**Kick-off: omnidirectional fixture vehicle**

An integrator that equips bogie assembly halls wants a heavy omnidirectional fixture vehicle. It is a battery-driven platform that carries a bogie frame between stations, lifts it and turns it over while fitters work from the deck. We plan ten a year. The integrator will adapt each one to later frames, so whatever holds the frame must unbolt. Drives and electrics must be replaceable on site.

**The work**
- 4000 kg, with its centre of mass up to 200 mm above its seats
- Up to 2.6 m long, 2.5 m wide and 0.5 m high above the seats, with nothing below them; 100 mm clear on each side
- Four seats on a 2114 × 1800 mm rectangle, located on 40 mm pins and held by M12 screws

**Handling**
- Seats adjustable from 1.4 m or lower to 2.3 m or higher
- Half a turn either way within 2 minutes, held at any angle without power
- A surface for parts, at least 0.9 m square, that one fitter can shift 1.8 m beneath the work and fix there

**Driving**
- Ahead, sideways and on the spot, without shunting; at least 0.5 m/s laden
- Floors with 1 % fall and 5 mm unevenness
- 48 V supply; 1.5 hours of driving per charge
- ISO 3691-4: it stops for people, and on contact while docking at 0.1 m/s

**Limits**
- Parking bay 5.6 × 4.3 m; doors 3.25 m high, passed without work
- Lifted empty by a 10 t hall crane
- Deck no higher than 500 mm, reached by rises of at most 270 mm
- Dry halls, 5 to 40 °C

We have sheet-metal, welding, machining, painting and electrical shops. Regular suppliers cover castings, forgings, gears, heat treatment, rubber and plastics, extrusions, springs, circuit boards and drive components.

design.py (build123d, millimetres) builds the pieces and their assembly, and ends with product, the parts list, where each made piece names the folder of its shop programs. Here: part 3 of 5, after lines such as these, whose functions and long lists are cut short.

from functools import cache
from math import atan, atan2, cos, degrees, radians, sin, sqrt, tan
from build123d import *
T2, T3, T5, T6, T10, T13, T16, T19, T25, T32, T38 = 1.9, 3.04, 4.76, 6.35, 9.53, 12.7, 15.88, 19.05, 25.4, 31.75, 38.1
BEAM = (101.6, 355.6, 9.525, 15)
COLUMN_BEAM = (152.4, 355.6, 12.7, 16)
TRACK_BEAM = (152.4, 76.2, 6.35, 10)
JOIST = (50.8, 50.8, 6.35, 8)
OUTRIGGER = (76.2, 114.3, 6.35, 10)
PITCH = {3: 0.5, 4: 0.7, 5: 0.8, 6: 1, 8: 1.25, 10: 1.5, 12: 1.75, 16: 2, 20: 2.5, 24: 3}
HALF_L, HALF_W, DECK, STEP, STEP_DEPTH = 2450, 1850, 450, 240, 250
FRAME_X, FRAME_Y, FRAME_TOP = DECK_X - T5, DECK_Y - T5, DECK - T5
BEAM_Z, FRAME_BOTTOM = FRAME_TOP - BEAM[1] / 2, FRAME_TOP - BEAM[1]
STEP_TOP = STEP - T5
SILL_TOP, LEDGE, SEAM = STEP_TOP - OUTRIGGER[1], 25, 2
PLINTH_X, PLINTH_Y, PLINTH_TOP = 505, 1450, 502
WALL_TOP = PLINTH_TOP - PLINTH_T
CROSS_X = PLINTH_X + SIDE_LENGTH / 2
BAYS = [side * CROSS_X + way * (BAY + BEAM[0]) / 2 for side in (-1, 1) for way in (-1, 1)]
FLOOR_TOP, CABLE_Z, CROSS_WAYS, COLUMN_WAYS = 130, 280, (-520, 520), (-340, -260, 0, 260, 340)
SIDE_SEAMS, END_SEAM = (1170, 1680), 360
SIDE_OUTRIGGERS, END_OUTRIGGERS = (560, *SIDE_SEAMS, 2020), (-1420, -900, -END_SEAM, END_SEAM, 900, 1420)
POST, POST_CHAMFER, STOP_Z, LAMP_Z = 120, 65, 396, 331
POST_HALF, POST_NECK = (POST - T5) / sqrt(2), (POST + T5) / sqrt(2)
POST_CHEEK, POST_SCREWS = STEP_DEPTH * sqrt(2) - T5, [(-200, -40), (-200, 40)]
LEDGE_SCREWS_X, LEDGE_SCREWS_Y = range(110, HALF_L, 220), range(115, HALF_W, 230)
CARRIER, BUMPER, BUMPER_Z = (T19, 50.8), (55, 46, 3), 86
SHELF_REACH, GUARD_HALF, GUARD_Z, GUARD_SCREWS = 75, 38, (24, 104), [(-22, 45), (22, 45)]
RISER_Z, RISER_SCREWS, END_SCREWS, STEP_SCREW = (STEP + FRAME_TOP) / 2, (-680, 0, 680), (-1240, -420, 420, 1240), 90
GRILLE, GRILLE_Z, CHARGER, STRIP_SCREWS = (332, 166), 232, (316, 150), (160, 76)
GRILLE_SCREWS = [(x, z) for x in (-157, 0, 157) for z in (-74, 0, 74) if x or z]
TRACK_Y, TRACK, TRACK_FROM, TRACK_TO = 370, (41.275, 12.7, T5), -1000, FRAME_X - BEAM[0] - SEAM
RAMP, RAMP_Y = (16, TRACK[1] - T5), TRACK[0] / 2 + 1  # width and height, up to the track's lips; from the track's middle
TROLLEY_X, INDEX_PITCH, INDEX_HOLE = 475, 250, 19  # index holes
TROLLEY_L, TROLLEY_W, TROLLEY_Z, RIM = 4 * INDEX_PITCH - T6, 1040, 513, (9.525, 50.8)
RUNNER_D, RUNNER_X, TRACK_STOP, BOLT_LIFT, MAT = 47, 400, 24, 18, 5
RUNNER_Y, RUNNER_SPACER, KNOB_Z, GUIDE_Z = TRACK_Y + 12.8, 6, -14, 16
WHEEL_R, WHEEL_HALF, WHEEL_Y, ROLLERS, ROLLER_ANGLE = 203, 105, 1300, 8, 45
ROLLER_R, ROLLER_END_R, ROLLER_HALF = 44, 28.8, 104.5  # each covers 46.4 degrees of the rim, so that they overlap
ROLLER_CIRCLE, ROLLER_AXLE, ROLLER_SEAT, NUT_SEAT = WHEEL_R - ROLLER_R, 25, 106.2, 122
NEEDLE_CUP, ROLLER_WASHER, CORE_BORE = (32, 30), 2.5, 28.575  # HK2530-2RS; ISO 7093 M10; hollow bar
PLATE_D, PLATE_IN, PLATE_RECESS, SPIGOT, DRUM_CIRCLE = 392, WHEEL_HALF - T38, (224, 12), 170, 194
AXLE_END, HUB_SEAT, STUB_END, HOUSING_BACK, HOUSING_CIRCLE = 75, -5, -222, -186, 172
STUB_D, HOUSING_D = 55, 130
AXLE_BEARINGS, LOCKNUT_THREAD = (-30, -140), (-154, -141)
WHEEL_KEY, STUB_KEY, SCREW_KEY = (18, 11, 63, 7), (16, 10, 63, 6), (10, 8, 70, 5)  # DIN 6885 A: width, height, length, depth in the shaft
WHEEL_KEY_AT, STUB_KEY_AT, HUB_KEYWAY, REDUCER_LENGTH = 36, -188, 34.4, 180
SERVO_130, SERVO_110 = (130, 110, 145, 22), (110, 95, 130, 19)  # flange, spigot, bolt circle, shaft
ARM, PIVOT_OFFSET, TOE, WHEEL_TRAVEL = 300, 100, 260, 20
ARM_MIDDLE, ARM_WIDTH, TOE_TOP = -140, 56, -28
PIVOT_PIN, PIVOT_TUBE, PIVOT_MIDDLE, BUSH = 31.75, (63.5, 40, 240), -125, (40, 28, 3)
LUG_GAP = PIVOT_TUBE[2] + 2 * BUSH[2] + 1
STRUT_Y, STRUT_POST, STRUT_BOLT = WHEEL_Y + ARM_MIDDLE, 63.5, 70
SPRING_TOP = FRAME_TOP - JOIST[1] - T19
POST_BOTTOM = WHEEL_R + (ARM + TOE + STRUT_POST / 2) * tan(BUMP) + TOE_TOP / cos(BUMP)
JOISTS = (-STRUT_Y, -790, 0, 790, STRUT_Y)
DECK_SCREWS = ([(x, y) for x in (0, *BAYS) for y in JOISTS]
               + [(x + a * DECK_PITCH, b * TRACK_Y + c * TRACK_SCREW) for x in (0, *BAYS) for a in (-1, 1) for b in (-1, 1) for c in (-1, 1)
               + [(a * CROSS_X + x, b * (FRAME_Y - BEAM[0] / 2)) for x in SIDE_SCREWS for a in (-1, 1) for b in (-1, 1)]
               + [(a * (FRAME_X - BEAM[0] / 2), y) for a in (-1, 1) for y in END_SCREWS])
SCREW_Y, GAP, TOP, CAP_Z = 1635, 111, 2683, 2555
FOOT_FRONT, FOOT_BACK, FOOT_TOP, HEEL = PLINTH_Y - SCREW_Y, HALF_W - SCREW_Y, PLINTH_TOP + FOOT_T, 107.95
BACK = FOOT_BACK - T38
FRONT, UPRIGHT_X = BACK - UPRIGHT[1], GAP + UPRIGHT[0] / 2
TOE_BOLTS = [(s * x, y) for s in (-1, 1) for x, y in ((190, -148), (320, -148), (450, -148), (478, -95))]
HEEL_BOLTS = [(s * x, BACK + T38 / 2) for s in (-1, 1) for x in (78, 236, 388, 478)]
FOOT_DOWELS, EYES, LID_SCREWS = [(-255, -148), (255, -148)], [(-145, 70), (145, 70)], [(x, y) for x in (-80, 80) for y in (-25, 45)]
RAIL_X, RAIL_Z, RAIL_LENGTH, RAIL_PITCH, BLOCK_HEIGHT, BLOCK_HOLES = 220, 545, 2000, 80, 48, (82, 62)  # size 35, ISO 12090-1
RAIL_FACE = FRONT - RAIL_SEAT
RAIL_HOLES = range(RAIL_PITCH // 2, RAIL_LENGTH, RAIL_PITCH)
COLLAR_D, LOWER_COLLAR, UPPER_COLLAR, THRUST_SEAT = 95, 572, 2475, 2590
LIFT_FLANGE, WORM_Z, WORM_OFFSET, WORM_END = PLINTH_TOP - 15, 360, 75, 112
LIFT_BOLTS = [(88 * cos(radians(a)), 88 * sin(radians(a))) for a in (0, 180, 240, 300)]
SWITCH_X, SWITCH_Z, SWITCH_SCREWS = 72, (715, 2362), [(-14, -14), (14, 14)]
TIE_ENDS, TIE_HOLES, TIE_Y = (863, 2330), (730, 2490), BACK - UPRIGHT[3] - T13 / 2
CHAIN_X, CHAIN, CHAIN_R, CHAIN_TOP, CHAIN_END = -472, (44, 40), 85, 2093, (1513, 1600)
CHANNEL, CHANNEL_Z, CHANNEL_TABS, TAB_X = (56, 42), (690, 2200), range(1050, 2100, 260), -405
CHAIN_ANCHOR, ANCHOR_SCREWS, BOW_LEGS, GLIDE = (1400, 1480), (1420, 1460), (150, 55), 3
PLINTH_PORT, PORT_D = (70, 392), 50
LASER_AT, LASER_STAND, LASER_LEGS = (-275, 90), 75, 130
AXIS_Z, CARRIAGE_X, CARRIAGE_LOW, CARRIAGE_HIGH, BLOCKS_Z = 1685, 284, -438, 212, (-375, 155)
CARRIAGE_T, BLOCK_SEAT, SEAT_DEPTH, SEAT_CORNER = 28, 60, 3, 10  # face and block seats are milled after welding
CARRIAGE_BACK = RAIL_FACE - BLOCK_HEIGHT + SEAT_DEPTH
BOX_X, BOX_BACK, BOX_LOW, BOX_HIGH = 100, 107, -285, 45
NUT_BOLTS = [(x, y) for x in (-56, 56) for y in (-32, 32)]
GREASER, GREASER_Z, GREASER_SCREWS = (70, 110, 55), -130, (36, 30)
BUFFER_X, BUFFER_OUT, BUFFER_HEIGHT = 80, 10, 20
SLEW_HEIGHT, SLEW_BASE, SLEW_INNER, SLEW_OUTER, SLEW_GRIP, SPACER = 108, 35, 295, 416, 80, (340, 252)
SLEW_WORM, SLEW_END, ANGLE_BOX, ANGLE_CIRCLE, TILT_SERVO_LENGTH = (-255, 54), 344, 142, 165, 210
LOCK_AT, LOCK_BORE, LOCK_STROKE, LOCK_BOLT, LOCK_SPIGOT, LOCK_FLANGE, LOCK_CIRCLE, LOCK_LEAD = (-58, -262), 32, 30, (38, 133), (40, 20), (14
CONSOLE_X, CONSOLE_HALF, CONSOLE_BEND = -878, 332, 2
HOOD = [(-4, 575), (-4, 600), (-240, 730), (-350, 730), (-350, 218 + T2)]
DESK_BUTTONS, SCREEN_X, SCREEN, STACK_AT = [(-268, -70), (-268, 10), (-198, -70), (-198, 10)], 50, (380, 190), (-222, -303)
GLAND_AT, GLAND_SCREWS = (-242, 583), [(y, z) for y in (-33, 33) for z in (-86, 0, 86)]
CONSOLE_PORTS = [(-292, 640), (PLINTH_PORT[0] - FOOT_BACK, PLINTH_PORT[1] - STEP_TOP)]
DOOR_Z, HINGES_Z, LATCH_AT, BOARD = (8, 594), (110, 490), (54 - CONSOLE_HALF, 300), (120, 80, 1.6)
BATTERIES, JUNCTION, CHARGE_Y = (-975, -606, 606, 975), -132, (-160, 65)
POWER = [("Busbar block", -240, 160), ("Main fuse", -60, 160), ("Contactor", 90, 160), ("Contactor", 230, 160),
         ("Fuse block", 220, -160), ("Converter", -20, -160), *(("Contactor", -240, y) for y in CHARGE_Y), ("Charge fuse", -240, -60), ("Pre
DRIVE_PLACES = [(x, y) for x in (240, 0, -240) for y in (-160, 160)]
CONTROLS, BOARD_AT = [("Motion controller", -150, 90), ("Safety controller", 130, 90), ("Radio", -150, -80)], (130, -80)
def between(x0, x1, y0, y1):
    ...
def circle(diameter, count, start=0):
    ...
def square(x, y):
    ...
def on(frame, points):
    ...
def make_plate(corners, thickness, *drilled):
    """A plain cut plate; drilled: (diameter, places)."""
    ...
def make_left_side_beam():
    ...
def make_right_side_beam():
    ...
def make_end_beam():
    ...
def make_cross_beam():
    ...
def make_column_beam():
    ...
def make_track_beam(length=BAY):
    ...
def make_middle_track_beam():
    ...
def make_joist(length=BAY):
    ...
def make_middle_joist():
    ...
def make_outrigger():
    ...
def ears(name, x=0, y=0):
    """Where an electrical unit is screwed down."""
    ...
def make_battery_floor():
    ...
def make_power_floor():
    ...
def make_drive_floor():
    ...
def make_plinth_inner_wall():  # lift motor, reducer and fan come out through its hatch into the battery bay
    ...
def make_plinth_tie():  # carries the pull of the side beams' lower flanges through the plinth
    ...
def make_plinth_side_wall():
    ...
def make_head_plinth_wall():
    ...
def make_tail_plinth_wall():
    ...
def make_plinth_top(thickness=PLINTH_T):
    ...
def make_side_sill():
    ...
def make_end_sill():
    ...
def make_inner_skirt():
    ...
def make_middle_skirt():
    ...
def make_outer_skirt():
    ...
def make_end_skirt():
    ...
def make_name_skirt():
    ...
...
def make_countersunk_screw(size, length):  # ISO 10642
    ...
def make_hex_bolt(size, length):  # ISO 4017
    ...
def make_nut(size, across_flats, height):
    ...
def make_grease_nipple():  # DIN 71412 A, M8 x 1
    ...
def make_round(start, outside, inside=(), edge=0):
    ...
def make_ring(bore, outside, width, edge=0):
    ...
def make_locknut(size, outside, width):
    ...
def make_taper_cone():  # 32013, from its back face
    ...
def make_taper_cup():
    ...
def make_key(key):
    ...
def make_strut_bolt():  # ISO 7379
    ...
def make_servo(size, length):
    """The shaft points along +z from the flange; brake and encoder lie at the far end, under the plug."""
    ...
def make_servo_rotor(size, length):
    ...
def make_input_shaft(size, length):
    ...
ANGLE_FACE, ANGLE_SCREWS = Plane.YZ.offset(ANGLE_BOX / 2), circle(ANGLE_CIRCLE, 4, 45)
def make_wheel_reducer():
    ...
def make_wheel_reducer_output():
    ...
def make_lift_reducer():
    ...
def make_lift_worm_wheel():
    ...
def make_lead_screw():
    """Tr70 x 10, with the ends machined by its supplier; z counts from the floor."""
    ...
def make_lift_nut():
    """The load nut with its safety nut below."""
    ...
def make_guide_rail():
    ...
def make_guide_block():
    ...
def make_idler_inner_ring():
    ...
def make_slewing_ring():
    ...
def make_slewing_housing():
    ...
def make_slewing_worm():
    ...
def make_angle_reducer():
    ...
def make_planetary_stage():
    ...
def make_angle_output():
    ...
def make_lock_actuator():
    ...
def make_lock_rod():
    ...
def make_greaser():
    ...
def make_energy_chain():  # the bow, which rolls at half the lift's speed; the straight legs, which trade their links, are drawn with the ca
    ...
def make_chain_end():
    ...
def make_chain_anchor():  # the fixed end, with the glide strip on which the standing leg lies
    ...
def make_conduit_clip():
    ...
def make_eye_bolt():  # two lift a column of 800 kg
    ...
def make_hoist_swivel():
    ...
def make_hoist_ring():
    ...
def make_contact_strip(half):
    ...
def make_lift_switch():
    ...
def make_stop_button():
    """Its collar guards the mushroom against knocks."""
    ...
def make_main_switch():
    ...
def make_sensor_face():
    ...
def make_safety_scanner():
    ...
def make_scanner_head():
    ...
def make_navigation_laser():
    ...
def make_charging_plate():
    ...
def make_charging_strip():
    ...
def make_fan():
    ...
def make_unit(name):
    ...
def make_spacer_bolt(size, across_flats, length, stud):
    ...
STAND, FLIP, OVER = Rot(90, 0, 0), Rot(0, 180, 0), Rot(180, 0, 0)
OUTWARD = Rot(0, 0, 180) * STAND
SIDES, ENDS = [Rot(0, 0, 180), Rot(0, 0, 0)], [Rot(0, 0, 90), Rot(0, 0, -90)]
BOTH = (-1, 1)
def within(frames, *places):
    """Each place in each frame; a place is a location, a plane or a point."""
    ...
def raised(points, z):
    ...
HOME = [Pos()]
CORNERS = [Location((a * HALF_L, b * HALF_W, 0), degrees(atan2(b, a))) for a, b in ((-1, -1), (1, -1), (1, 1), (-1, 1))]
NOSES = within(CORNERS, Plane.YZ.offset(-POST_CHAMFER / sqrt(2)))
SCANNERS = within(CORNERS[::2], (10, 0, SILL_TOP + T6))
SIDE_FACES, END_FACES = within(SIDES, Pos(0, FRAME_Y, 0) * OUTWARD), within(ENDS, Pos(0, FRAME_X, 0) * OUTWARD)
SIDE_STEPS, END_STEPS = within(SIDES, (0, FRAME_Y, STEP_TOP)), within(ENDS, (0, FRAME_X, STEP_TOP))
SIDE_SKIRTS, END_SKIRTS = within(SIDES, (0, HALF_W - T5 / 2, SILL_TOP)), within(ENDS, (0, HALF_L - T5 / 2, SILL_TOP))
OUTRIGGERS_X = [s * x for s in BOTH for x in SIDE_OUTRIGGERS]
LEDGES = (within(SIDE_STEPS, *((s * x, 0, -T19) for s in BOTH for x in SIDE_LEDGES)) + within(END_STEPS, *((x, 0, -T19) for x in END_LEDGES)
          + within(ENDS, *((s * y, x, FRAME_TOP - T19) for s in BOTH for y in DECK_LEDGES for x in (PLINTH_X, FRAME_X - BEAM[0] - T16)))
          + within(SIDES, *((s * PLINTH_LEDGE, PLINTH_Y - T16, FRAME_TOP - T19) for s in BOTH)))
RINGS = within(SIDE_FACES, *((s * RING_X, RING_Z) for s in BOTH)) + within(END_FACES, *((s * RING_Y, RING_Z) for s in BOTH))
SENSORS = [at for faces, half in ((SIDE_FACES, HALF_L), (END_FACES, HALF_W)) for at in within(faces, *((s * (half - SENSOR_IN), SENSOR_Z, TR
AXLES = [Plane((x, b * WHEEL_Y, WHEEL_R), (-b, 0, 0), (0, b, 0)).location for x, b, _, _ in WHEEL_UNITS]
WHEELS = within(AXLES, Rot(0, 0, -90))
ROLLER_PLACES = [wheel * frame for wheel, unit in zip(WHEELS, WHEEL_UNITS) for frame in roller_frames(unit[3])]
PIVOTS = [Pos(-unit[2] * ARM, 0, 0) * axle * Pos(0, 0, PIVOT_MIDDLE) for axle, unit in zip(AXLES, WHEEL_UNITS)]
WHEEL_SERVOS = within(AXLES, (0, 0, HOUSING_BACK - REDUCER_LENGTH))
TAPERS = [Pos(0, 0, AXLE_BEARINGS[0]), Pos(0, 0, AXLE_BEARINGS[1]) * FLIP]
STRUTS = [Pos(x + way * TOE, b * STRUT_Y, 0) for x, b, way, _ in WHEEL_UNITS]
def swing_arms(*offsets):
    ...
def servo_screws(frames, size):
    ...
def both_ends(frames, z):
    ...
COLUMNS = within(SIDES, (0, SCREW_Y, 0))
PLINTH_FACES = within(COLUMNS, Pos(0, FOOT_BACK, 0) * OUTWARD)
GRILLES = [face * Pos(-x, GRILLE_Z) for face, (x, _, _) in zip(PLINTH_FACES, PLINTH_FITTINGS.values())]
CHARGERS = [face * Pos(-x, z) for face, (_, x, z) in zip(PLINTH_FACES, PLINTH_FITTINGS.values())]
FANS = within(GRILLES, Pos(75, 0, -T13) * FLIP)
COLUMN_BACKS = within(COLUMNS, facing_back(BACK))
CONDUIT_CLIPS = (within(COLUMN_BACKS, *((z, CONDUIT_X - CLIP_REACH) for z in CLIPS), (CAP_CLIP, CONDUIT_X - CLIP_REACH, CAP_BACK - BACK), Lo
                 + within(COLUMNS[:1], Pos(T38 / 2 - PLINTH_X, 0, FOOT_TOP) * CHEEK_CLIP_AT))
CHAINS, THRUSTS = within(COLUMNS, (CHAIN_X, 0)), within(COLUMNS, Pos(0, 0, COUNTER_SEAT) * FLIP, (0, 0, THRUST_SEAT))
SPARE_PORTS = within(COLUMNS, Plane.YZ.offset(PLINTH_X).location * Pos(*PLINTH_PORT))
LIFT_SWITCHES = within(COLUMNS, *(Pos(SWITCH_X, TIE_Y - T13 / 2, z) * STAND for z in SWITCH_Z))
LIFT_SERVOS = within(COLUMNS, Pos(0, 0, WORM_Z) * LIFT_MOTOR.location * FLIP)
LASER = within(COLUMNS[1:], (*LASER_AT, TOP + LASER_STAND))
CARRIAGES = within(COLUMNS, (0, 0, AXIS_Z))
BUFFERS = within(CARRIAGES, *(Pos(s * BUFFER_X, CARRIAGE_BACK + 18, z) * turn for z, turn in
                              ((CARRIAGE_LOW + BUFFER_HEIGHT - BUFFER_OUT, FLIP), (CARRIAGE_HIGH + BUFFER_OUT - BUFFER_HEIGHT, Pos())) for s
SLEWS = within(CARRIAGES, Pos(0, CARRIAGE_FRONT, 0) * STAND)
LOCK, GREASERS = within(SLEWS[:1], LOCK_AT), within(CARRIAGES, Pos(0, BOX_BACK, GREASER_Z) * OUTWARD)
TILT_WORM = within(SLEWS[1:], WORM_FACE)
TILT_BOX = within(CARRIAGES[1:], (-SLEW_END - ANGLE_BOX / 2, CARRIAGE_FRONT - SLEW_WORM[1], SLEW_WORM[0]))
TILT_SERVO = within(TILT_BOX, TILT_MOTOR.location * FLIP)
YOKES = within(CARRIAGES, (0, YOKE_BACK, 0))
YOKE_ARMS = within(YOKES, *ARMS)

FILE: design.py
TROLLEY = [Pos(TROLLEY_X, 0, TROLLEY_Z)]
TROLLEY_FACES = within(within(TROLLEY, *ENDS), Pos(0, TROLLEY_L / 2, 0) * OUTWARD)
DROP_BOLTS = within(TROLLEY_FACES, (-TRACK_Y, 0), (TRACK_Y, 0))
RUNNERS = within(within(TROLLEY, *SIDES), *(Pos(s * RUNNER_X, RUNNER_Y, RUNNER_Z) * STAND for s in BOTH))

CONSOLE = [Pos(CONSOLE_X, HALF_W, STEP_TOP)]
CONSOLE_DESK, CONSOLE_PANEL = within(CONSOLE, DESK), within(CONSOLE, Pos(0, -322, 400) * OUTWARD)
GLAND = within(CONSOLE, Plane((-CONSOLE_HALF, *GLAND_AT), (0, -1, 0), (-1, 0, 0)))
HINGES = within(CONSOLE, *((CONSOLE_HALF + 6, 0, z) for z in HINGES_Z))
LATCH = within(CONSOLE, Pos(LATCH_AT[0], 0, LATCH_AT[1]) * OUTWARD)
STACK = within(CONSOLE, (*STACK_AT, HOOD[2][1]))
STOPS = within(NOSES, (0, STOP_Z)) + within(CONSOLE_DESK, DESK_BUTTONS[0])
LAMPS, KEYS = within(NOSES, (0, LAMP_Z)), within(CONSOLE_DESK, *DESK_BUTTONS[1:])
PORTS = (within(COLUMNS, Plane.YZ.offset(-PLINTH_X).location * Pos(*PLINTH_PORT) * FLIP)
         + within(CONSOLE, *on(Plane.YZ.offset(CONSOLE_HALF), CONSOLE_PORTS)))
RELAY_BOARD = within(CONSOLE_PANEL, (*BOARD_AT, 10))

COLUMN_BEAM_HOLES, CROSS_BEAM_HOLES = (both_ends([Pos(s * x, y, CABLE_Z) * Rot(0, 90, 0) for s in BOTH for y in ways], beam[0] / 2)
                                       for x, beam, ways in ((PLINTH_X - COLUMN_BEAM[0] / 2, COLUMN_BEAM, COLUMN_WAYS), (CROSS_X, BEAM, CROSS_WAYS)))
OUTRIGGERS = [at for steps, places in ((SIDE_STEPS, OUTRIGGERS_X), (END_STEPS, END_OUTRIGGERS)) for at in within(steps, *(Location((x, STEP_DEPTH / 2, -OUTRIGGER[1] / 2), 90) for x in places))]
PLINTH_HOLES = within(SIDE_STEPS, *(Pos(s * (PLINTH_X - T13), STEP_DEPTH / 2, -OUTRIGGER[1] / 2) * Rot(0, -90 * s, 0) for s in BOTH))
DUCT_HOLES = both_ends(within(OUTRIGGERS, STAND), OUTRIGGER[0] / 2)
CHEEK_HOLES = within(CORNERS, *(Pos(-POST_NECK - POST_CHEEK / 2, s * POST_HALF, SILL_TOP + OUTRIGGER[1] / 2) * Rot(-90 * s, 0, 0) for s in BOTH))
DRIVE_FLOORS = within(SIDES, (BAYS[2], 0, FLOOR_TOP))
DRIVES = within(DRIVE_FLOORS, *(Location((x, y), 180 * (y < 0)) for x, y in DRIVE_PLACES))
UNIT_PLACES = {"Battery": within(HOME, *((0, y, FLOOR_TOP) for y in BATTERIES)), "Servo drive": DRIVES[:-1], "Brake chopper": DRIVES[-1:],
               "Junction box": within(CORNERS, Location((JUNCTION, 0, SILL_TOP), 90)),
               **{name: [Pos(x, y, FLOOR_TOP) for other, x, y in POWER if other == name] for name, _, _ in POWER},
               **{name: within(CONSOLE_PANEL, (x, y)) for name, x, y in CONTROLS}}
UNIT_SCREWS = {name: within(places, *raised(ears(name), 5)) for name, places in UNIT_PLACES.items()}

PLACES, BOXES = {}, {}


def placed(name, piece, places):
    """The copies of a piece; their places are kept for the joins and the order of assembly."""
    PLACES[name], BOXES[name] = places, piece.bounding_box(optimal=False)
    return [place * piece for place in places]


def panel_place(x0, x1, y0, y1, side=1):
    return side * (x0 + x1) / 2, (y0 + y1) / 2, FRAME_TOP


def beside_tracks(x0, x1, *edges):
    """Along the outer (1) or inner (-1) edge of both tracks."""
    return [Location(((x0 + x1) / 2, s * (TRACK_Y + e * RAMP_Y), DECK), 90 - 90 * s * e) for s in BOTH for e in edges]


def copies(kinds, k=0, of=1):
    """The names of the k-th of so many equal shares of these pieces' copies."""
    return [f"{kind}-{i + 1}" for kind in kinds.split(", ") for i in range(k * len(PLACES[kind]) // of, (k + 1) * len(PLACES[kind]) // of)]


def place_of(copy):
    kind, _, number = copy.rpartition("-")
    return PLACES[kind][int(number) - 1]


def way(frame, x=0, y=0, z=0):
    return [round(v, 6) + 0.0 for v in (frame * Pos(x, y, z)).position - frame.position]


def spot(frame, *point):
    return [round(v, 4) + 0.0 for v in (frame * Pos(*point)).position]


@cache
def extent(copy):
    box = BOXES[copy.rpartition("-")[0]]
    corners = [spot(place_of(copy), x, y, z) for x, y in between(box.min.X, box.max.X, box.min.Y, box.max.Y) for z in (box.min.Z, box.max.Z)]
    return [(min(values) - 0.3, max(values) + 0.3) for values in zip(*corners)]


def joined(how, pairs):
    """Joins each copy of a piece to those copies of the others that it lies against."""
    found = {tuple(sorted((a, b))) for kinds, others in pairs.items() for a in copies(kinds) for b in copies(others)
             if a != b and all(p[0] < q[1] and q[0] < p[1] for p, q in zip(extent(a), extent(b)))}
    return [[a, b, how] for a, b in sorted(found)]


def put(names, source=(0, 0, 1), travel=400):
    return [{"put": names, "from": list(source), "travel": travel}]


def singly(names, source=(0, 0, 1), travel=400):
    return [step for name in names for step in put([name], source, travel)]


def fit(names, travel=100, x=0, y=0, z=1):
    """Each copy comes along an axis of its own."""
    ways = [tuple(way(place_of(name), x, y, z)) for name in names]
    return [step for source in dict.fromkeys(ways) for step in put([n for n, w in zip(names, ways) if w == source], source, travel)]


def tuck(names, travel, then):
    """Each copy leaves along its own axis, then by the further moves that are given for its place."""
    paths = [[way(place_of(name), z=travel), *then(place_of(name).position)] for name in names]
    return [{"put": [n for n, p in zip(names, paths) if p == path], "path": path} for k, path in enumerate(paths) if path not in paths[:k]]


def aside(name, source, travel, *steps):
    """A group that is built on the bench, then brought in."""
    return [{"group": name, "steps": list(steps)}, *put(["@" + name], source, travel)]


def hinge(name, carrier, frame, **words):
    return {"name": name, "type": "hinge", "on": carrier, "moves": name, "at": spot(frame), "axis": way(frame, z=1), **words}


def thread(male, d, start, end, pitch=None, frame=Pos()):
    return {"male": male, "d": d, "pitch": pitch or PITCH[d], "from": spot(frame, 0, 0, start), "to": spot(frame, 0, 0, end)}


def threads(plane, points, d, depth):
    return [thread(False, d, 0, -depth, frame=frame) for frame in on(plane, points)]


def route(d, points, body="frame", frame=Pos()):
    """A cable's way along a line of points, with bends of three and a half diameters."""
    points = [Vector(spot(frame, *p)) for p in points]
    through = []
    for i, (a, b) in enumerate(zip(points, points[1:])):
        heading, first, last = (b - a).normalized(), i > 0, i < len(points) - 2
        bend = min(3.5 * d, (b - a).length / max(1, first + last) - 0.5)
        through += [[body, [round(v, 1) for v in p], [round(v, 3) for v in heading]] for p in (a + heading * bend * first, b - heading * bend * last)]
    return through


def cable(d, points, frame=Pos(), finish="black rubber", body="frame", then=()):
    return {"d": d, "finish": finish, "through": [*route(d, points, body, frame), *then]}

def wheel_unit_steps(k):
    own = lambda kinds: copies(kinds, k, 8)
    out, inward = way(AXLES[k], z=1), way(AXLES[k], z=-1)
    plates = copies("Left wheel plate" if k < 4 else "Right wheel plate", k % 4, 4)
    # The tread is cast round its blasted and primed core
    rollers = [step for j in range(ROLLERS * k, ROLLERS * (k + 1)) for step in aside(
        f"roller unit {j + 1}", way(ROLLER_PLACES[j], x=1), 120, *put(copies("Roller core", j, 64)),
        {"put": copies("Roller tread", j, 64), "in_place": "poured"}, *fit(copies("Needle bearing", j, 64), 40), *fit(copies("Roller thrust washer", j, 64), 10))]
    return [*fit(own("Wheel spring"), 400, z=-1),
            *aside(f"wheel unit {k + 1}", (0, 0, -1), 450,
                   *put(own("Swing cheek")[:1]), *put(own("Swing web"), out, 60), *put(own("Swing cheek")[1:], out, 60), *put(own("Pivot tube"), out, 260),
                   *put(own("Lower spring seat"), travel=160), *fit(own("Pivot bush, Grease nipple"), 40), *put(own("Axle housing"), inward, 240),
                   *fit(own("Taper cup"), 80),
                   *aside(f"keyed axle {k + 1}", out, 250, *put(own("Wheel axle")), *put(own("Taper cone")[:1], inward, 220), *fit(own("Wheel key"), 30, x=1, z=0)),
                   *put(own("Taper cone")[1:], inward, 130),
                   *put(own("Axle locknut"), inward, 90), {"put": own("Stub key"), "path": [way(WHEELS[k], x=8), way(WHEELS[k], z=-90)]}, *put(own("Axle seal"), out, 120),
                   *put(own("Wheel reducer, Wheel reducer output, Wheel reducer input"), inward, 100), *fit(own("Housing screw"), 200),
                   *put(own("Wheel servo, Wheel rotor"), inward, 80), *fit(own("Wheel servo screw"), 230),
                   *aside(f"mecanum wheel {k + 1}", out, 220, *put(own("Wheel drum")), *fit(plates, 40), *fit(own("Drum screw"), 70), *rollers,
                          *fit(own("Roller axle"), 320), *fit(own("Roller washer"), 60), *fit(own("Roller screw"), 60)),
                   *put(own("Hub washer"), out, 60), *fit(own("Hub bolt"), 80)),
            *put(own("Pivot pin"), inward, 320), *fit(own("Pivot washer"), 20), *fit(own("Pivot screw"), 50), *fit(own("Strut bolt"), 150)]


def yoke_steps(c):
    own = lambda kinds: copies(kinds, c, 2)
    front = way(COLUMNS[c], y=-1)
    wings = lambda kind: [*fit(own(kind)[:1], 300), *fit(own(kind)[1:], 300, z=-1)]
    steps = [*aside(f"yoke box {c + 1}", front, 300, *put(own("Yoke hub")),
                    *singly(own("Yoke apron, Wing underside, Yoke roof, Pocket side, Pocket slope, Pocket sill, Wing back, Hub gusset"), front), *fit(own("Yoke keel")),
                    *wings("Wing keel"), *wings("Wing roof"), *put(own("Wing tip")[:2]), *put(own("Wing tip")[2:], (0, 0, -1)), *singly(own("Yoke face, Wing front"), front),
                    *fit(own("Yoke flange")), *put(own("Arm ledge"), (0, 0, -1)), *fit(own("Arm dowel"))),
             *fit(own("Yoke bolt"), 220), *fit(own("Hub cover, Apron cover"), 200), *fit(own("Hub cover screw, Apron cover screw"), 200)]
    for k in (2 * c, 2 * c + 1):
        arm = lambda kinds: copies(kinds, k, 4)
        left, right = way(YOKE_ARMS[k], y=1), way(YOKE_ARMS[k], y=-1)
        steps += [*aside(f"arm {k + 1}", way(YOKE_ARMS[k], x=1), 100, *put(arm("Arm side")[:1]), *singly(arm("Window head, Window sill, Arm top, Arm bottom") + arm("Arm side")[1:], left, 150),
                         *fit(arm("Arm flange"), z=-1), *put(arm("Post pad")), *put(arm("Arm rib, Arm doubler")[::2], right, 100), *put(arm("Arm rib, Arm doubler")[1::2], left, 100)),
                  *fit(arm("Arm bolt, Ledge bolt")), *singly(arm("Work seat, Locating pin"), travel=100)]
    return steps


def column_steps(c):
    own = lambda kinds: copies(kinds, c, 2)
    front, back, below = way(COLUMNS[c], y=-1), way(COLUMNS[c], y=1), (0, 0, -1)
    covered = [name for name in own("Rail screw") if any(abs(place_of(name).position.Z - AXIS_Z - z) < 64 for z in BLOCKS_Z)]
    head = aside("tilt drive", front, 200, *put(copies("Slewing housing, Slewing ring, Slewing worm")),
                 *put(copies("Angle reducer, Planetary stage, Angle output, Angle input"), (-1, 0, 0), 100),
                 *({"put": [name], "path": [[30, 0, 0], [0, 4 * (place_of(name).position.Y - TILT_WORM[0].position.Y), 0]]} for name in copies("Angle reducer screw")),
                 *put(copies("Tilt servo, Tilt rotor")), *fit(copies("Tilt servo screw"), 220))
    tail = [*aside("lock", front, 250, *put(copies("Lock housing")), *put(copies("Lock actuator, Lock rod"), back, 100), *put(copies("Lock bolt"), front, 120)), *fit(copies("Lock screw"), 150),
            *aside("idler", front, 200, *put(copies("Slewing spacer")), *put(copies("Idler inner ring, Idler outer ring"), front, 100))]

    def screw_end(k, housing, source):
        """Each needle ring is pressed home by itself; then the housing slides over the screw."""
        return [*put([own("Screw bearing inner")[k]], source),
                *aside(f"{housing.lower()} unit {c + 1}", source, 400, *put(own(housing)), *put([own("Screw bearing outer")[k]], [-v for v in source], 40)),
                *put(own("Thrust seat, Thrust washer")[k::2], source), *put([own("Screw locknut")[k]], source)]

    return [*aside(f"column {c + 1}", (0, 0, 1), 400, *singly(own("Foot plate, Upright, Chain upright, Lower tie, Upper tie, Foot cheek, Foot gusset"), travel=2100),
                   *put(own("Foot heel"), back), *put(own("Rail pad"), front), *singly(own("Cap floor, Cap front, Cap back, Cap top")),
                   *put(own("Guide rail, Guide block"), front), *fit([name for name in own("Rail screw") if name not in covered]),
                   {**fit(covered)[0], "aside": {name: [0, 0, 200] for name in own("Guide block")}}, *fit(own("Lift switch"), 250), *fit(own("Switch screw"), 250),
                   *aside(f"carriage {c + 1}", front, 400, *put(own("Carriage plate")), *singly(own("Carriage rib, Nut shelf, Carriage back, Buffer lug, Chain bracket"), back, 250),
                          {"put": own("Lift nut"), "path": [[0, 0, -395], way(COLUMNS[c], y=300)]}, *fit(own("Nut screw")), *fit(own("Lift buffer, Slewing dowel")),
                          *put(own("Greaser"), below, 500), *fit(own("Greaser screw"))),
                   *fit(own("Block screw")), *put(own("Lead screw"), travel=2500),
                   *screw_end(1, "Upper housing", (0, 0, 1)),
                   *put(own("Bearing lid")), *fit(own("Lid screw, Eye bolt")),
                   *screw_end(0, "Lower housing", below), *fit(own("Screw key"), x=1, z=0),
                   *put(own("Lift reducer, Lift worm wheel, Lift worm"), below), *fit(own("Lift reducer screw"), 260), *fit(own("Lift servo, Lift rotor"), z=-1), *fit(own("Lift servo screw"), 260)),
            *fit(own("Heel bolt"), 200), *fit(own("Toe bolt")),
            *aside(f"chain guide {c + 1}", back, 150, *put(own("Chain channel")), *put(own("Channel tab"), back, 50)), *fit(own("Tab screw")),
            *put(own("Energy chain, Chain end, Chain anchor"), travel=1400), *fit(own("Chain screw, Anchor screw")), *fit(own("Conduit clip")), *fit(own("Clip screw")),
            *(head if c else tail), *fit(own("Slewing screw"), 150), *fit(own("Yoke dowel")), *yoke_steps(c)]


if __name__ == "__main__":
    assembly = Compound(children=[
        *placed("Column beam", make_column_beam(), within(ENDS, (0, PLINTH_X - COLUMN_BEAM[0] / 2, BEAM_Z))),  # Column beam
        *placed("Cross beam", make_cross_beam(), within(ENDS, (0, CROSS_X, BEAM_Z))),  # Cross beam
        *placed("End beam", make_end_beam(), within(ENDS, (0, FRAME_X - BEAM[0] / 2, BEAM_Z))),  # End beam
        *placed("Left side beam", make_left_side_beam(), within(SIDES, (CROSS_X, FRAME_Y - BEAM[0] / 2, BEAM_Z))),  # Left side beam
        *placed("Right side beam", make_right_side_beam(), within(SIDES, (-CROSS_X, FRAME_Y - BEAM[0] / 2, BEAM_Z))),  # Right side beam
        *placed("Track beam", make_track_beam(), [Pos(x, s * TRACK_Y, FRAME_TOP - TRACK_BEAM[1] / 2) for x in BAYS for s in BOTH]),  # Track beam
        *placed("Middle track beam", make_middle_track_beam(), within(SIDES, (0, TRACK_Y, FRAME_TOP - TRACK_BEAM[1] / 2))),  # Middle track beam
        *placed("Joist", make_joist(), [Pos(x, y, FRAME_TOP - JOIST[1] / 2) for x in BAYS for y in JOISTS]),  # Joist
        *placed("Middle joist", make_middle_joist(), [Pos(0, y, FRAME_TOP - JOIST[1] / 2) for y in JOISTS]),  # Middle joist
        *placed("Outrigger", make_outrigger(), OUTRIGGERS),  # Outrigger
        *placed("Battery floor", make_battery_floor(), within(SIDES, (0, sum(BATTERIES[2:]) / 2, FLOOR_TOP - T10))),  # Battery floor
        *placed("Power floor", make_power_floor(), [Pos(0, 0, FLOOR_TOP - T6)]),  # Power floor
        *placed("Drive floor", make_drive_floor(), within(DRIVE_FLOORS, (0, 0, -T6))),  # Drive floor
        *placed("Plinth inner wall", make_plinth_inner_wall(), within(COLUMNS, Pos(0, FOOT_FRONT, 0) * OUTWARD)),  # Plinth inner wall
        *placed("Plinth tie", make_plinth_tie(), within(SIDES, (0, FRAME_Y - BEAM[0] / 2, FRAME_BOTTOM))),  # Plinth tie
        *placed("Plinth side wall", make_plinth_side_wall(), within(COLUMNS, Plane.YZ.offset(-PLINTH_X), Plane.YZ.offset(PLINTH_X - T13))),  # Plinth side wall
        *placed("Tail plinth wall", make_tail_plinth_wall(), within(PLINTH_FACES[:1], (0, 0, -T13))),  # Tail plinth wall
        *placed("Head plinth wall", make_head_plinth_wall(), within(PLINTH_FACES[1:], (0, 0, -T13))),  # Head plinth wall
        *placed("Plinth top", make_plinth_top(), within(COLUMNS, (0, 0, WALL_TOP))),  # Plinth top
        *placed("Side sill", make_side_sill(), within(SIDES, (0, FRAME_Y, SILL_TOP - T10), Pos(0, FRAME_Y, SILL_TOP) * FLIP)),  # Side sill
        *placed("End sill", make_end_sill(), within(ENDS, (0, FRAME_X, SILL_TOP - T10), Pos(0, FRAME_X, SILL_TOP) * FLIP)),  # End sill
        *placed("Inner skirt", make_inner_skirt(), within(within(SIDE_SKIRTS, *SIDES), (PLINTH_X, 0))),  # Inner skirt
        *placed("Middle skirt", make_middle_skirt(), within(within(SIDE_SKIRTS, *SIDES), (SIDE_SEAMS[0], 0))),  # Middle skirt
        *placed("Outer skirt", make_outer_skirt(), within(within(SIDE_SKIRTS, *SIDES), (SIDE_SEAMS[1], 0))),  # Outer skirt
        *placed("End skirt", make_end_skirt(), within(within(END_SKIRTS, *SIDES), (END_SEAM, 0))),  # End skirt
        *placed("Name skirt", make_name_skirt(), within(END_SKIRTS, (SEAM - END_SEAM, 0))),  # Name skirt
        *placed("Corner nose", make_corner_nose(), within(CORNERS[1::2], (0, 0, SILL_TOP))),  # Corner nose
        *placed("Scanner nose", make_scanner_nose(), within(CORNERS[::2], (0, 0, SILL_TOP))),  # Scanner nose
        *placed("Corner cheek", make_corner_cheek(), within(CORNERS, *((-POST_NECK, s * (POST_HALF - T5 / 2), SILL_TOP) for s in BOTH))),  # Corner cheek
        *placed("Corner bridge", make_corner_bridge(), within(CORNERS, (0, 0, FRAME_TOP - T6))),  # Corner bridge
        *placed("Scanner shelf", make_scanner_shelf(), within(CORNERS[::2], (0, 0, SILL_TOP))),  # Scanner shelf
        *placed("Ring pad", make_ring_pad(), RINGS),  # Ring pad
        *placed("Track", make_track(), [Pos(0, s * TRACK_Y, FRAME_TOP) for s in BOTH]),  # Track
        *placed("Track stop", make_track_stop(), [Pos(x, s * TRACK_Y, DECK) for s in BOTH for x in (TRACK_FROM + TRACK_STOP / 2, TRACK_TO - TRACK_STOP / 2)]),  # Track stop
        *placed("Panel ledge", make_panel_ledge(), LEDGES),  # Panel ledge
        *placed("Seam bar", make_seam_bar(), [Pos(TRACK_FROM - SEAM / 2, s * (TRACK_Y - (TRACK_BEAM[0] - JOIST[0]) / 2) / 2, FRAME_TOP - T19) for s in BOTH]),  # Seam bar
        *placed("Pivot lug", make_pivot_lug(), within(swing_arms(PIVOT_MIDDLE - (LUG_GAP + T19) / 2), (-ARM, 0))),  # Pivot lug
        *placed("Clamp lug", make_clamp_lug(), within(swing_arms(PIVOT_MIDDLE + (LUG_GAP + T19) / 2), (-ARM, 0))),  # Clamp lug
        *placed("Upper spring seat", make_upper_spring_seat(), within(STRUTS, (0, 0, SPRING_TOP))),  # Upper spring seat
        *placed("Spring post", make_spring_post(), within(STRUTS, (0, 0, POST_BOTTOM))),  # Spring post
        *placed("Side panel", make_side_panel(), within(SIDES, *(panel_place(*SIDE_PANEL, s) for s in BOTH))),  # Side panel
        *placed("Battery panel", make_battery_panel(), within(SIDES, panel_place(*BATTERY_PANEL))),  # Battery panel
        *placed("Track panel", make_track_panel(), within(HOME, panel_place(*TRACK_PANEL))),  # Track panel
        *placed("Power panel", make_power_panel(), within(HOME, panel_place(*POWER_PANEL))),  # Power panel
        *placed("Short panel", make_short_panel(), within(HOME, panel_place(*SHORT_PANEL))),  # Short panel
        *placed("Deck edge", make_deck_edge(), within(ENDS, (0, FRAME_X - BEAM[0] / 2, FRAME_TOP))),  # Deck edge
        *placed("Corner cap", make_corner_cap(), within(CORNERS, Location((0, 0, FRAME_TOP), -45))),  # Corner cap
        *placed("Long ramp", make_track_ramp(SIDE_PANEL[1] - SIDE_PANEL[0]), beside_tracks(*SIDE_PANEL[:2], 1, -1)),  # Long ramp
        *placed("Battery ramp", make_track_ramp(2 * PLINTH_X), beside_tracks(*BATTERY_PANEL[:2], 1)),  # Battery ramp
        *placed("Power ramp", make_track_ramp(PLINTH_X - TRACK_FROM), beside_tracks(*POWER_PANEL[:2], -1)),  # Power ramp
        *placed("Short ramp", make_track_ramp(-SIDE_PANEL[0] - TRACK_FROM), beside_tracks(TRACK_FROM, -SIDE_PANEL[0], 1)),  # Short ramp
        *placed("End ramp", make_track_ramp(TRACK[0]), [Location((x, s * TRACK_Y, DECK), turn) for s in BOTH for x, turn in ((TRACK_FROM - 1, 90), (TRACK_TO + 1, -90))]),  # End ramp
        *placed("Left tread", make_left_tread(), SIDE_STEPS),  # Left tread
        *placed("Right tread", make_right_tread(), SIDE_STEPS[:1]),  # Right tread
        *placed("Console tread", make_console_tread(), SIDE_STEPS[1:]),  # Console tread
        *placed("End tread", make_end_tread(), END_STEPS),  # End tread
        *placed("Left riser", make_left_riser(), SIDE_FACES),  # Left riser
        *placed("Right riser", make_right_riser(), SIDE_FACES),  # Right riser
        *placed("End riser", make_end_riser(), END_FACES),  # End riser
        *placed("Deck screw", make_countersunk_screw(5, 12), within(HOME, *raised(DECK_SCREWS, DECK)) + within(CORNERS, *raised(POST_SCREWS, DECK))),  # Deck screw
        *placed("Tread screw", make_countersunk_screw(5, 12), [at for steps, places in ((SIDE_STEPS[:1], OUTRIGGERS_X), (SIDE_STEPS[1:], OUTRIGGERS_X[2:]), (END_STEPS, END_OUTRIGGERS)) for at in within(steps, *raised(step_screws(places), T5))]),  # Tread screw
        *placed("Riser screw", make_countersunk_screw(5, 12), within(SIDE_FACES, *((s * CROSS_X + x, RISER_Z, T5) for s in BOTH for x in RISER_SCREWS)) + within(END_FACES, *((x, RISER_Z, T5) for x in END_SCREWS))),  # Riser screw
        *placed("Side carrier", make_side_carrier(), within(SIDES, (0, HALF_W + LEDGE - CARRIER[0] / 2, SILL_TOP - T10))),  # Side carrier
        *placed("End carrier", make_end_carrier(), within(ENDS, (0, HALF_L + LEDGE - CARRIER[0] / 2, SILL_TOP - T10))),  # End carrier
        *placed("Carrier screw", make_button_screw(5, 20), [at for frames, half, screws in ((SIDES, HALF_W, LEDGE_SCREWS_X), (ENDS, HALF_L, LEDGE_SCREWS_Y)) for at in within(frames, *((s * x, half + LEDGE - CARRIER[0] / 2, SILL_TOP) for s in BOTH for x in screws))]),  # Carrier screw
        *placed("Side bumper", make_side_bumper(), within(SIDES, (0, HALF_W + LEDGE, BUMPER_Z))),  # Side bumper
        *placed("Side contact strip", make_contact_strip(HALF_L), within(SIDES, (0, HALF_W + LEDGE, BUMPER_Z))),  # Side contact strip
        *placed("End bumper", make_end_bumper(), within(ENDS, (0, HALF_L + LEDGE, BUMPER_Z))),  # End bumper
        *placed("End contact strip", make_contact_strip(HALF_W), within(ENDS, (0, HALF_L + LEDGE, BUMPER_Z))),  # End contact strip
        *placed("Hoist swivel", make_hoist_swivel(), within(RINGS, (0, 0, T16))),  # Hoist swivel
        *placed("Hoist ring", make_hoist_ring(), within(RINGS, (0, 0, T16))),  # Hoist ring
        *placed("Stop button", make_stop_button(), STOPS),  # Stop button
        *placed("Stop mushroom", make_round(14, [(40, 28)], edge=3), STOPS),  # Stop mushroom
        *placed("Green lamp", make_round(-40, [(20, -18), (22, 0), (42, 8), (36, 16)]), LAMPS),  # Green lamp
        *placed("Corner nut", make_nut(22, 27, 5), within(STOPS[:4] + LAMPS, Pos(0, 0, -T5) * FLIP)),  # Corner nut
        *placed("Range sensor", make_round(-25, [(20, 0), (78, 5), (68, 9)]), SENSORS),  # Range sensor
        *placed("Sensor nut", make_nut(20, 24, 6), within(SENSORS, Pos(0, 0, -T5) * FLIP)),  # Sensor nut
        *placed("Sensor face", make_sensor_face(), SENSORS),  # Sensor face
        *placed("Safety scanner", make_safety_scanner(), SCANNERS),  # Safety scanner
        *placed("Scanner head", make_scanner_head(), SCANNERS),  # Scanner head
        *placed("Scanner screw", make_cap_screw(5, 12), within(SCANNERS, (0, -48, 6), (0, 48, 6))),  # Scanner screw
        *placed("Scanner guard", make_scanner_guard(), within(CORNERS[::2], (0, 0, SILL_TOP))),  # Scanner guard
        *placed("Guard screw", make_button_screw(5, 8), within(NOSES[::2], *((y, SILL_TOP + z, T2) for y, z in GUARD_SCREWS))),  # Guard screw
        *placed("Grille", make_grille(), GRILLES),  # Grille
        *placed("Grille screw", make_button_screw(5, 10), within(GRILLES, *raised(GRILLE_SCREWS, T2))),  # Grille screw
        *placed("Fan", make_fan(), FANS),  # Fan
        *placed("Fan screw", make_cap_screw(4, 35), within(FANS, *raised(square(105, 105), 25))),  # Fan screw
        *placed("Charging plate", make_charging_plate(), CHARGERS),  # Charging plate
        *placed("Charging strip", make_charging_strip(), within(CHARGERS, *((0, s * STRIP_SCREWS[1] / 2, 24) for s in BOTH))),  # Charging strip
        *placed("Strip screw", make_countersunk_screw(5, 16), within(CHARGERS, *raised(square(*STRIP_SCREWS), 28))),  # Strip screw
        *placed("Charger screw", make_cap_screw(8, 25), within(CHARGERS, (-105, 0, 14), (105, 0, 14))),  # Charger screw
        *placed("Reflector", make_plate(square(84, 76), 0.4), within(CHARGERS, (-106, -118), (106, -118))),  # Reflector
        *placed("Battery", make_unit("Battery"), UNIT_PLACES["Battery"]),  # Battery
        *placed("Servo drive", make_unit("Servo drive"), UNIT_PLACES["Servo drive"]),  # Servo drive
        *placed("Brake chopper", make_unit("Brake chopper"), UNIT_PLACES["Brake chopper"]),  # Brake chopper
        *placed("Busbar block", make_unit("Busbar block"), UNIT_PLACES["Busbar block"]),  # Busbar block
        *placed("Fuse block", make_unit("Fuse block"), UNIT_PLACES["Fuse block"]),  # Fuse block
        *placed("Main fuse", make_unit("Main fuse"), UNIT_PLACES["Main fuse"]),  # Main fuse
        *placed("Charge fuse", make_unit("Charge fuse"), UNIT_PLACES["Charge fuse"]),  # Charge fuse
        *placed("Contactor", make_unit("Contactor"), UNIT_PLACES["Contactor"]),  # Contactor
        *placed("Precharge relay", make_unit("Precharge relay"), UNIT_PLACES["Precharge relay"]),  # Precharge relay
        *placed("Main switch", make_main_switch(), within(SPARE_PORTS[1:], (0, 0, -T13))),  # Main switch
        *placed("Main switch nut", make_nut(PORT_D, 60, 8), SPARE_PORTS[1:]),  # Main switch nut
        *placed("Converter", make_unit("Converter"), UNIT_PLACES["Converter"]),  # Converter
        *placed("Junction box", make_unit("Junction box"), UNIT_PLACES["Junction box"]),  # Junction box
        *placed("Junction screw", make_cap_screw(5, 12), UNIT_SCREWS["Junction box"]),  # Junction screw
        *placed("Battery screw", make_cap_screw(10, 16), UNIT_SCREWS["Battery"]),  # Battery screw
        *placed("Unit screw", make_cap_screw(5, 12), [at for name in ["Servo drive", "Brake chopper", *dict.fromkeys(unit[0] for unit in POWER)] for at in UNIT_SCREWS[name]]),  # Unit screw
        *placed("Swing cheek", make_swing_cheek(), swing_arms(*(ARM_MIDDLE + s * (ARM_WIDTH - T13) / 2 for s in BOTH))),  # Swing cheek
        *placed("Swing web", make_swing_web(), within(swing_arms(ARM_MIDDLE), *(Pos(-165, 0, s * 60) * Rot(0, -s * 13, 0) for s in BOTH))),  # Swing web
        *placed("Pivot tube", make_pivot_tube(), PIVOTS),  # Pivot tube
        *placed("Lower spring seat", make_lower_spring_seat(), within(STRUTS, (0, 0, WHEEL_R + TOE_TOP - T13))),  # Lower spring seat
        *placed("Pivot bush", make_pivot_bush(), both_ends(PIVOTS, PIVOT_TUBE[2] / 2)),  # Pivot bush
        *placed("Pivot pin", make_pivot_pin(), PIVOTS),  # Pivot pin
        *placed("Pivot washer", make_ring(13, 37, 3), within(PIVOTS, (0, 0, LUG_GAP / 2 + T19))),  # Pivot washer
        *placed("Pivot screw", make_cap_screw(12, 25), within(PIVOTS, (0, 0, LUG_GAP / 2 + T19 + 3))),  # Pivot screw
        *placed("Grease nipple", make_grease_nipple(), within(PIVOTS, NIPPLE_SEAT)),  # Grease nipple
        *placed("Wheel spring", make_wheel_spring(), within(STRUTS, (0, 0, WHEEL_R + TOE_TOP))),  # Wheel spring
        *placed("Strut bolt", make_strut_bolt(), within(STRUTS, Pos(0, 0, POST_BOTTOM - STRUT_BOLT) * FLIP)),  # Strut bolt
        *placed("Axle housing", make_axle_housing(), AXLES),  # Axle housing
        *placed("Taper cup", make_taper_cup(), within(AXLES, *TAPERS)),  # Taper cup
        *placed("Taper cone", make_taper_cone(), within(WHEELS, *TAPERS)),  # Taper cone
        *placed("Axle seal", make_ring(75, 100, 10), within(AXLES, (0, 0, -27))),  # Axle seal
        *placed("Wheel axle", make_wheel_axle(), WHEELS),  # Wheel axle
        *placed("Axle locknut", make_locknut(60, 80, 12), within(WHEELS, Pos(0, 0, AXLE_BEARINGS[1]) * FLIP)),  # Axle locknut
        *placed("Wheel key", make_key(WHEEL_KEY), within(WHEELS, (30 - WHEEL_KEY[3], 0, WHEEL_KEY_AT))),  # Wheel key
        *placed("Stub key", make_key(STUB_KEY), within(WHEELS, (STUB_D / 2 - STUB_KEY[3], 0, STUB_KEY_AT))),  # Stub key
        *placed("Wheel reducer", make_wheel_reducer(), within(AXLES, (0, 0, HOUSING_BACK))),  # Wheel reducer
        *placed("Wheel reducer output", make_wheel_reducer_output(), within(WHEELS, (0, 0, HOUSING_BACK))),  # Wheel reducer output
        *placed("Wheel reducer input", make_input_shaft(SERVO_130, REDUCER_LENGTH - 60.1), WHEEL_SERVOS),  # Wheel reducer input
        *placed("Wheel servo", make_servo(SERVO_130, 210), WHEEL_SERVOS),  # Wheel servo
        *placed("Wheel rotor", make_servo_rotor(SERVO_130, 210), WHEEL_SERVOS),  # Wheel rotor
        *placed("Housing screw", make_cap_screw(12, 45), within(within(AXLES, Pos(0, 0, HOUSING_BACK - 14) * FLIP), *circle(HOUSING_CIRCLE, 6))),  # Housing screw
        *placed("Wheel servo screw", make_cap_screw(8, 25), servo_screws(WHEEL_SERVOS, SERVO_130)),  # Wheel servo screw
        *placed("Wheel drum", make_wheel_drum(), WHEELS),  # Wheel drum
        *placed("Left wheel plate", make_left_wheel_plate(), both_ends(WHEELS[:4], 0)),  # Left wheel plate
        *placed("Right wheel plate", make_right_wheel_plate(), both_ends(WHEELS[4:], 0)),  # Right wheel plate
        *placed("Drum screw", make_cap_screw(10, 40), within(both_ends(WHEELS, WHEEL_HALF - PLATE_RECESS[1]), *DRUM_SCREWS)),  # Drum screw
        *placed("Roller core", make_roller_core(), ROLLER_PLACES),  # Roller core
        *placed("Roller tread", make_roller_tread(), ROLLER_PLACES),  # Roller tread
        *placed("Needle bearing", make_ring(ROLLER_AXLE + 0.02, *NEEDLE_CUP), both_ends(ROLLER_PLACES, ROLLER_HALF - NEEDLE_CUP[1] - 0.5)),  # Needle bearing
        *placed("Roller thrust washer", make_ring(26, 44, 1.5), both_ends(ROLLER_PLACES, ROLLER_SEAT - 1.5)),  # Roller thrust washer
        *placed("Roller axle", make_roller_axle(), ROLLER_PLACES),  # Roller axle
        *placed("Roller washer", make_ring(10.5, 30, ROLLER_WASHER), both_ends(ROLLER_PLACES, NUT_SEAT)),  # Roller washer
        *placed("Roller screw", make_cap_screw(10, 20), both_ends(ROLLER_PLACES, NUT_SEAT + ROLLER_WASHER)),  # Roller screw
        *placed("Hub washer", make_hub_washer(), within(WHEELS, (0, 0, PLATE_IN + 10))),  # Hub washer
        *placed("Hub bolt", make_cap_screw(16, 40), within(WHEELS, (0, 0, PLATE_IN + 10 + T10))),  # Hub bolt
        *placed("Foot plate", make_foot_plate(), within(COLUMNS, (0, 0, PLINTH_TOP))),  # Foot plate
        *placed("Foot heel", make_foot_heel(), within(COLUMNS, (0, BACK + T38 / 2, FOOT_TOP))),  # Foot heel
        *placed("Foot cheek", make_foot_cheek(), within(COLUMNS, *((s * (PLINTH_X - T38 / 2), 0, FOOT_TOP) for s in BOTH))),  # Foot cheek
        *placed("Foot gusset", make_foot_gusset(), within(COLUMNS, *((s * 385, FRONT, FOOT_TOP) for s in BOTH))),  # Foot gusset
        *placed("Upright", make_upright(), within(COLUMNS, (UPRIGHT_X, (FRONT + BACK) / 2, FOOT_TOP))),  # Upright
        *placed("Chain upright", make_chain_upright(), within(COLUMNS, (-UPRIGHT_X, (FRONT + BACK) / 2, FOOT_TOP))),  # Chain upright
        *placed("Rail pad", make_rail_pad(), within(COLUMNS, *(Pos(s * RAIL_X, FRONT, RAIL_Z + RAIL_LENGTH / 2) * Rot(0, 90 - 90 * s, 0) for s in BOTH))),  # Rail pad
        *placed("Lower tie", make_lower_tie(), within(COLUMNS, (0, TIE_Y, FOOT_TOP))),  # Lower tie
        *placed("Upper tie", make_upper_tie(), within(COLUMNS, Pos(0, TIE_Y, CAP_Z) * FLIP)),  # Upper tie
        *placed("Cap floor", make_cap_floor(), within(COLUMNS, (0, 0, CAP_Z))),  # Cap floor
        *placed("Cap front", make_cap_front(), within(COLUMNS, (0, 0, CAP_Z + T13))),  # Cap front
        *placed("Cap back", make_cap_back(), within(COLUMNS, (0, 0, CAP_Z + T13))),  # Cap back
        *placed("Cap top", make_cap_top(), within(COLUMNS, (0, 0, TOP - T13))),  # Cap top
        *placed("Foot dowel", make_round(0, [(16, 50)], edge=1), within(COLUMNS, *raised(FOOT_DOWELS, PLINTH_TOP - 24))),  # Foot dowel
        *placed("Heel bolt", make_cap_screw(20, 170), within(COLUMNS, *raised(HEEL_BOLTS, FOOT_TOP + HEEL))),  # Heel bolt
        *placed("Toe bolt", make_hex_bolt(20, 60), within(COLUMNS, *raised(TOE_BOLTS, FOOT_TOP))),  # Toe bolt
        *placed("Guide rail", make_guide_rail(), within(COLUMNS, *((s * RAIL_X, RAIL_FACE, RAIL_Z) for s in BOTH))),  # Guide rail
        *placed("Guide block", make_guide_block(), within(CARRIAGES, *((s * RAIL_X, RAIL_FACE, z) for s in BOTH for z in BLOCKS_Z))),  # Guide block
        *placed("Rail screw", make_cap_screw(8, 35), within(COLUMNS, *(Pos(s * RAIL_X, RAIL_FACE - 17, RAIL_Z + z) * STAND for s in BOTH for z in RAIL_HOLES))),  # Rail screw
        *placed("Lead screw", make_lead_screw(), COLUMNS),  # Lead screw
        *placed("Lift nut", make_lift_nut(), within(CARRIAGES, (0, 0, BOX_HIGH - T19))),  # Lift nut
        *placed("Nut screw", make_cap_screw(12, 40), within(CARRIAGES, *raised(NUT_BOLTS, BOX_HIGH))),  # Nut screw
        *placed("Upper housing", make_upper_housing(), within(COLUMNS, (0, 0, CAP_Z))),  # Upper housing
        *placed("Lower housing", make_lower_housing(), within(COLUMNS, (0, 0, LIFT_FLANGE))),  # Lower housing

        *placed("Screw bearing inner", make_ring(50, 58, 23, 0.5), within(COLUMNS, (0, 0, LOWER_COLLAR - 23), (0, 0, UPPER_COLLAR))),  # Screw bearing inner
        *placed("Screw bearing outer", make_ring(58.05, 72, 23, 0.5), within(COLUMNS, (0, 0, LOWER_COLLAR - 23), (0, 0, UPPER_COLLAR))),  # Screw bearing outer
        *placed("Thrust seat", make_ring(52, 78, 11, 0.5), THRUSTS),  # Thrust seat
        *placed("Thrust washer", make_ring(50, 78, 11, 0.5), within(THRUSTS, (0, 0, 11))),  # Thrust washer
        *placed("Screw locknut", make_locknut(50, 75, 25), within(THRUSTS, (0, 0, 22))),  # Screw locknut
        *placed("Bearing lid", make_bearing_lid(), within(COLUMNS, (0, 0, TOP))),  # Bearing lid
        *placed("Lid screw", make_cap_screw(10, 16), within(COLUMNS, *raised(LID_SCREWS, TOP + T5))),  # Lid screw
        *placed("Eye bolt", make_eye_bolt(), within(COLUMNS, *raised(EYES, TOP))),  # Eye bolt
        *placed("Screw key", make_key(SCREW_KEY), within(COLUMNS, (17.5 - SCREW_KEY[3], 0, WORM_Z))),  # Screw key
        *placed("Lift reducer", make_lift_reducer(), within(COLUMNS, (0, 0, WORM_Z))),  # Lift reducer
        *placed("Lift worm wheel", make_lift_worm_wheel(), within(COLUMNS, (0, 0, WORM_Z))),  # Lift worm wheel
        *placed("Lift worm", make_input_shaft(SERVO_130, WORM_END + 60), LIFT_SERVOS),  # Lift worm
        *placed("Lift servo", make_servo(SERVO_130, 240), LIFT_SERVOS),  # Lift servo
        *placed("Lift rotor", make_servo_rotor(SERVO_130, 240), LIFT_SERVOS),  # Lift rotor
        *placed("Lift reducer screw", make_cap_screw(12, 45), within(COLUMNS, *(Pos(x, y, LIFT_FLANGE - 12) * FLIP for x, y in LIFT_BOLTS))),  # Lift reducer screw
        *placed("Lift servo screw", make_cap_screw(8, 25), servo_screws(LIFT_SERVOS, SERVO_130)),  # Lift servo screw
        *placed("Lift switch", make_lift_switch(), LIFT_SWITCHES),  # Lift switch
        *placed("Switch screw", make_cap_screw(4, 30), within(LIFT_SWITCHES, *raised(SWITCH_SCREWS, 24))),  # Switch screw
        *placed("Chain channel", make_chain_channel(), within(COLUMNS, (CHAIN_X, BACK, CHANNEL_Z[0]))),  # Chain channel
        *placed("Channel tab", make_channel_tab(), within(COLUMN_BACKS, *((z, TAB_X) for z in CHANNEL_TABS))),  # Channel tab
        *placed("Tab screw", make_button_screw(5, 12), within(COLUMN_BACKS, *((z + d, TAB_X, T3) for z in CHANNEL_TABS for d in (-12, 12)))),  # Tab screw
        *placed("Energy chain", make_energy_chain(), CHAINS),  # Energy chain
        *placed("Chain end", make_chain_end(), CHAINS),  # Chain end
        *placed("Chain anchor", make_chain_anchor(), CHAINS),  # Chain anchor
        *placed("Anchor screw", make_button_screw(5, 8), within(COLUMN_BACKS, *((z, CHAIN_X) for z in ANCHOR_SCREWS))),  # Anchor screw
        *placed("Chain screw", make_cap_screw(5, 20), within(COLUMNS, *(Pos(x, CARRIAGE_BACK, z) * STAND for x, z in CHAIN_SCREWS))),  # Chain screw
        *placed("Conduit clip", make_conduit_clip(), CONDUIT_CLIPS),  # Conduit clip
        *placed("Clip screw", make_button_screw(5, 10), within(CONDUIT_CLIPS, (0, 0, 1.2))),  # Clip screw
        *placed("Laser leg", make_spacer_bolt(5, 10, LASER_STAND, 10), within(LASER, *raised(square(LASER_LEGS, LASER_LEGS), -LASER_STAND))),  # Laser leg
        *placed("Laser table", make_laser_table(), LASER),  # Laser table
        *placed("Navigation laser", make_navigation_laser(), within(LASER, (0, 0, T6))),  # Navigation laser
        *placed("Laser head", make_round(108, [(96, 140), (70, 160)], edge=3), within(LASER, (0, 0, T6))),  # Laser head
        *placed("Laser screw", make_cap_screw(5, 16), within(within(LASER, FLIP), *square(70, 70))),  # Laser screw
        *placed("Table screw", make_cap_screw(5, 16), within(LASER, *raised(square(LASER_LEGS, LASER_LEGS), T6))),  # Table screw
        *placed("Carriage plate", make_carriage_plate(), within(SLEWS, (0, 0, -CARRIAGE_T))),  # Carriage plate
        *placed("Carriage rib", make_carriage_rib(), within(CARRIAGES, *((s * (BOX_X - T13 / 2), 0) for s in BOTH))),  # Carriage rib
        *placed("Carriage back", make_carriage_back(), within(CARRIAGES, Pos(0, BOX_BACK, 0) * OUTWARD)),  # Carriage back
        *placed("Nut shelf", make_nut_shelf(), within(CARRIAGES, (0, 0, BOX_HIGH - T19))),  # Nut shelf
        *placed("Buffer lug", make_buffer_lug(), within(BUFFERS, (0, 0, -T13))),  # Buffer lug
        *placed("Chain bracket", make_chain_bracket(), within(CARRIAGES, Pos(0, CARRIAGE_BACK + T10, 0) * STAND)),  # Chain bracket
        *placed("Greaser", make_greaser(), GREASERS),  # Greaser
        *placed("Greaser screw", make_button_screw(5, 12), within(GREASERS, *raised(square(*GREASER_SCREWS), T6))),  # Greaser screw
        *placed("Lift buffer", make_round(-12, [(8, 0), (30, BUFFER_HEIGHT)]), BUFFERS),  # Lift buffer
        *placed("Block screw", make_countersunk_screw(10, 40), within(SLEWS, *BLOCK_SCREWS)),  # Block screw
        *placed("Slewing spacer", make_slewing_spacer(), SLEWS[:1]),  # Slewing spacer
        *placed("Idler inner ring", make_idler_inner_ring(), SLEWS[:1]),  # Idler inner ring
        *placed("Idler outer ring", make_slewing_ring(), SLEWS[:1]),  # Idler outer ring
        *placed("Lock housing", make_lock_housing(), LOCK),  # Lock housing
        *placed("Lock bolt", make_lock_bolt(), LOCK),  # Lock bolt
        *placed("Lock actuator", make_lock_actuator(), LOCK),  # Lock actuator
        *placed("Lock rod", make_lock_rod(), LOCK),  # Lock rod
        *placed("Lock screw", make_cap_screw(16, 40), within(LOCK, *raised(circle(LOCK_CIRCLE, 4), LOCK_FLANGE[1]))),  # Lock screw
        *placed("Slewing dowel", make_round(0, [(12, 80)], edge=1), within(SLEWS, *raised(SLEW_DOWELS, -22))),  # Slewing dowel
        *placed("Yoke dowel", make_round(0, [(12, 36)], edge=1), within(SLEWS, *raised(YOKE_DOWELS, SLEW_HEIGHT - 18))),  # Yoke dowel
        *placed("Slewing housing", make_slewing_housing(), SLEWS[1:]),  # Slewing housing
        *placed("Slewing ring", make_slewing_ring(), SLEWS[1:]),  # Slewing ring
        *placed("Slewing worm", make_slewing_worm(), TILT_WORM),  # Slewing worm
        *placed("Slewing screw", make_cap_screw(16, 100), within(SLEWS, *raised(SLEW_SCREWS, SLEW_GRIP))),  # Slewing screw
        *placed("Angle reducer", make_angle_reducer(), TILT_BOX),  # Angle reducer
        *placed("Planetary stage", make_planetary_stage(), TILT_BOX),  # Planetary stage
        *placed("Angle output", make_angle_output(), TILT_WORM),  # Angle output
        *placed("Angle input", make_input_shaft(SERVO_110, 139.9), TILT_SERVO),  # Angle input
        *placed("Tilt servo", make_servo(SERVO_110, TILT_SERVO_LENGTH), TILT_SERVO),  # Tilt servo
        *placed("Tilt rotor", make_servo_rotor(SERVO_110, TILT_SERVO_LENGTH), TILT_SERVO),  # Tilt rotor
        *placed("Angle reducer screw", make_cap_screw(10, 25), within(within(TILT_WORM, Pos(0, 0, -12) * FLIP), *ANGLE_SCREWS)),  # Angle reducer screw
        *placed("Tilt servo screw", make_cap_screw(8, 25), servo_screws(TILT_SERVO, SERVO_110)),  # Tilt servo screw
        *placed("Yoke hub", make_yoke_hub(), within(YOKES, STAND)),  # Yoke hub
        *placed("Yoke face", make_yoke_face(), within(YOKES, FACE)),  # Yoke face
        *placed("Yoke roof", make_yoke_roof(), within(YOKES, ROOF)),  # Yoke roof
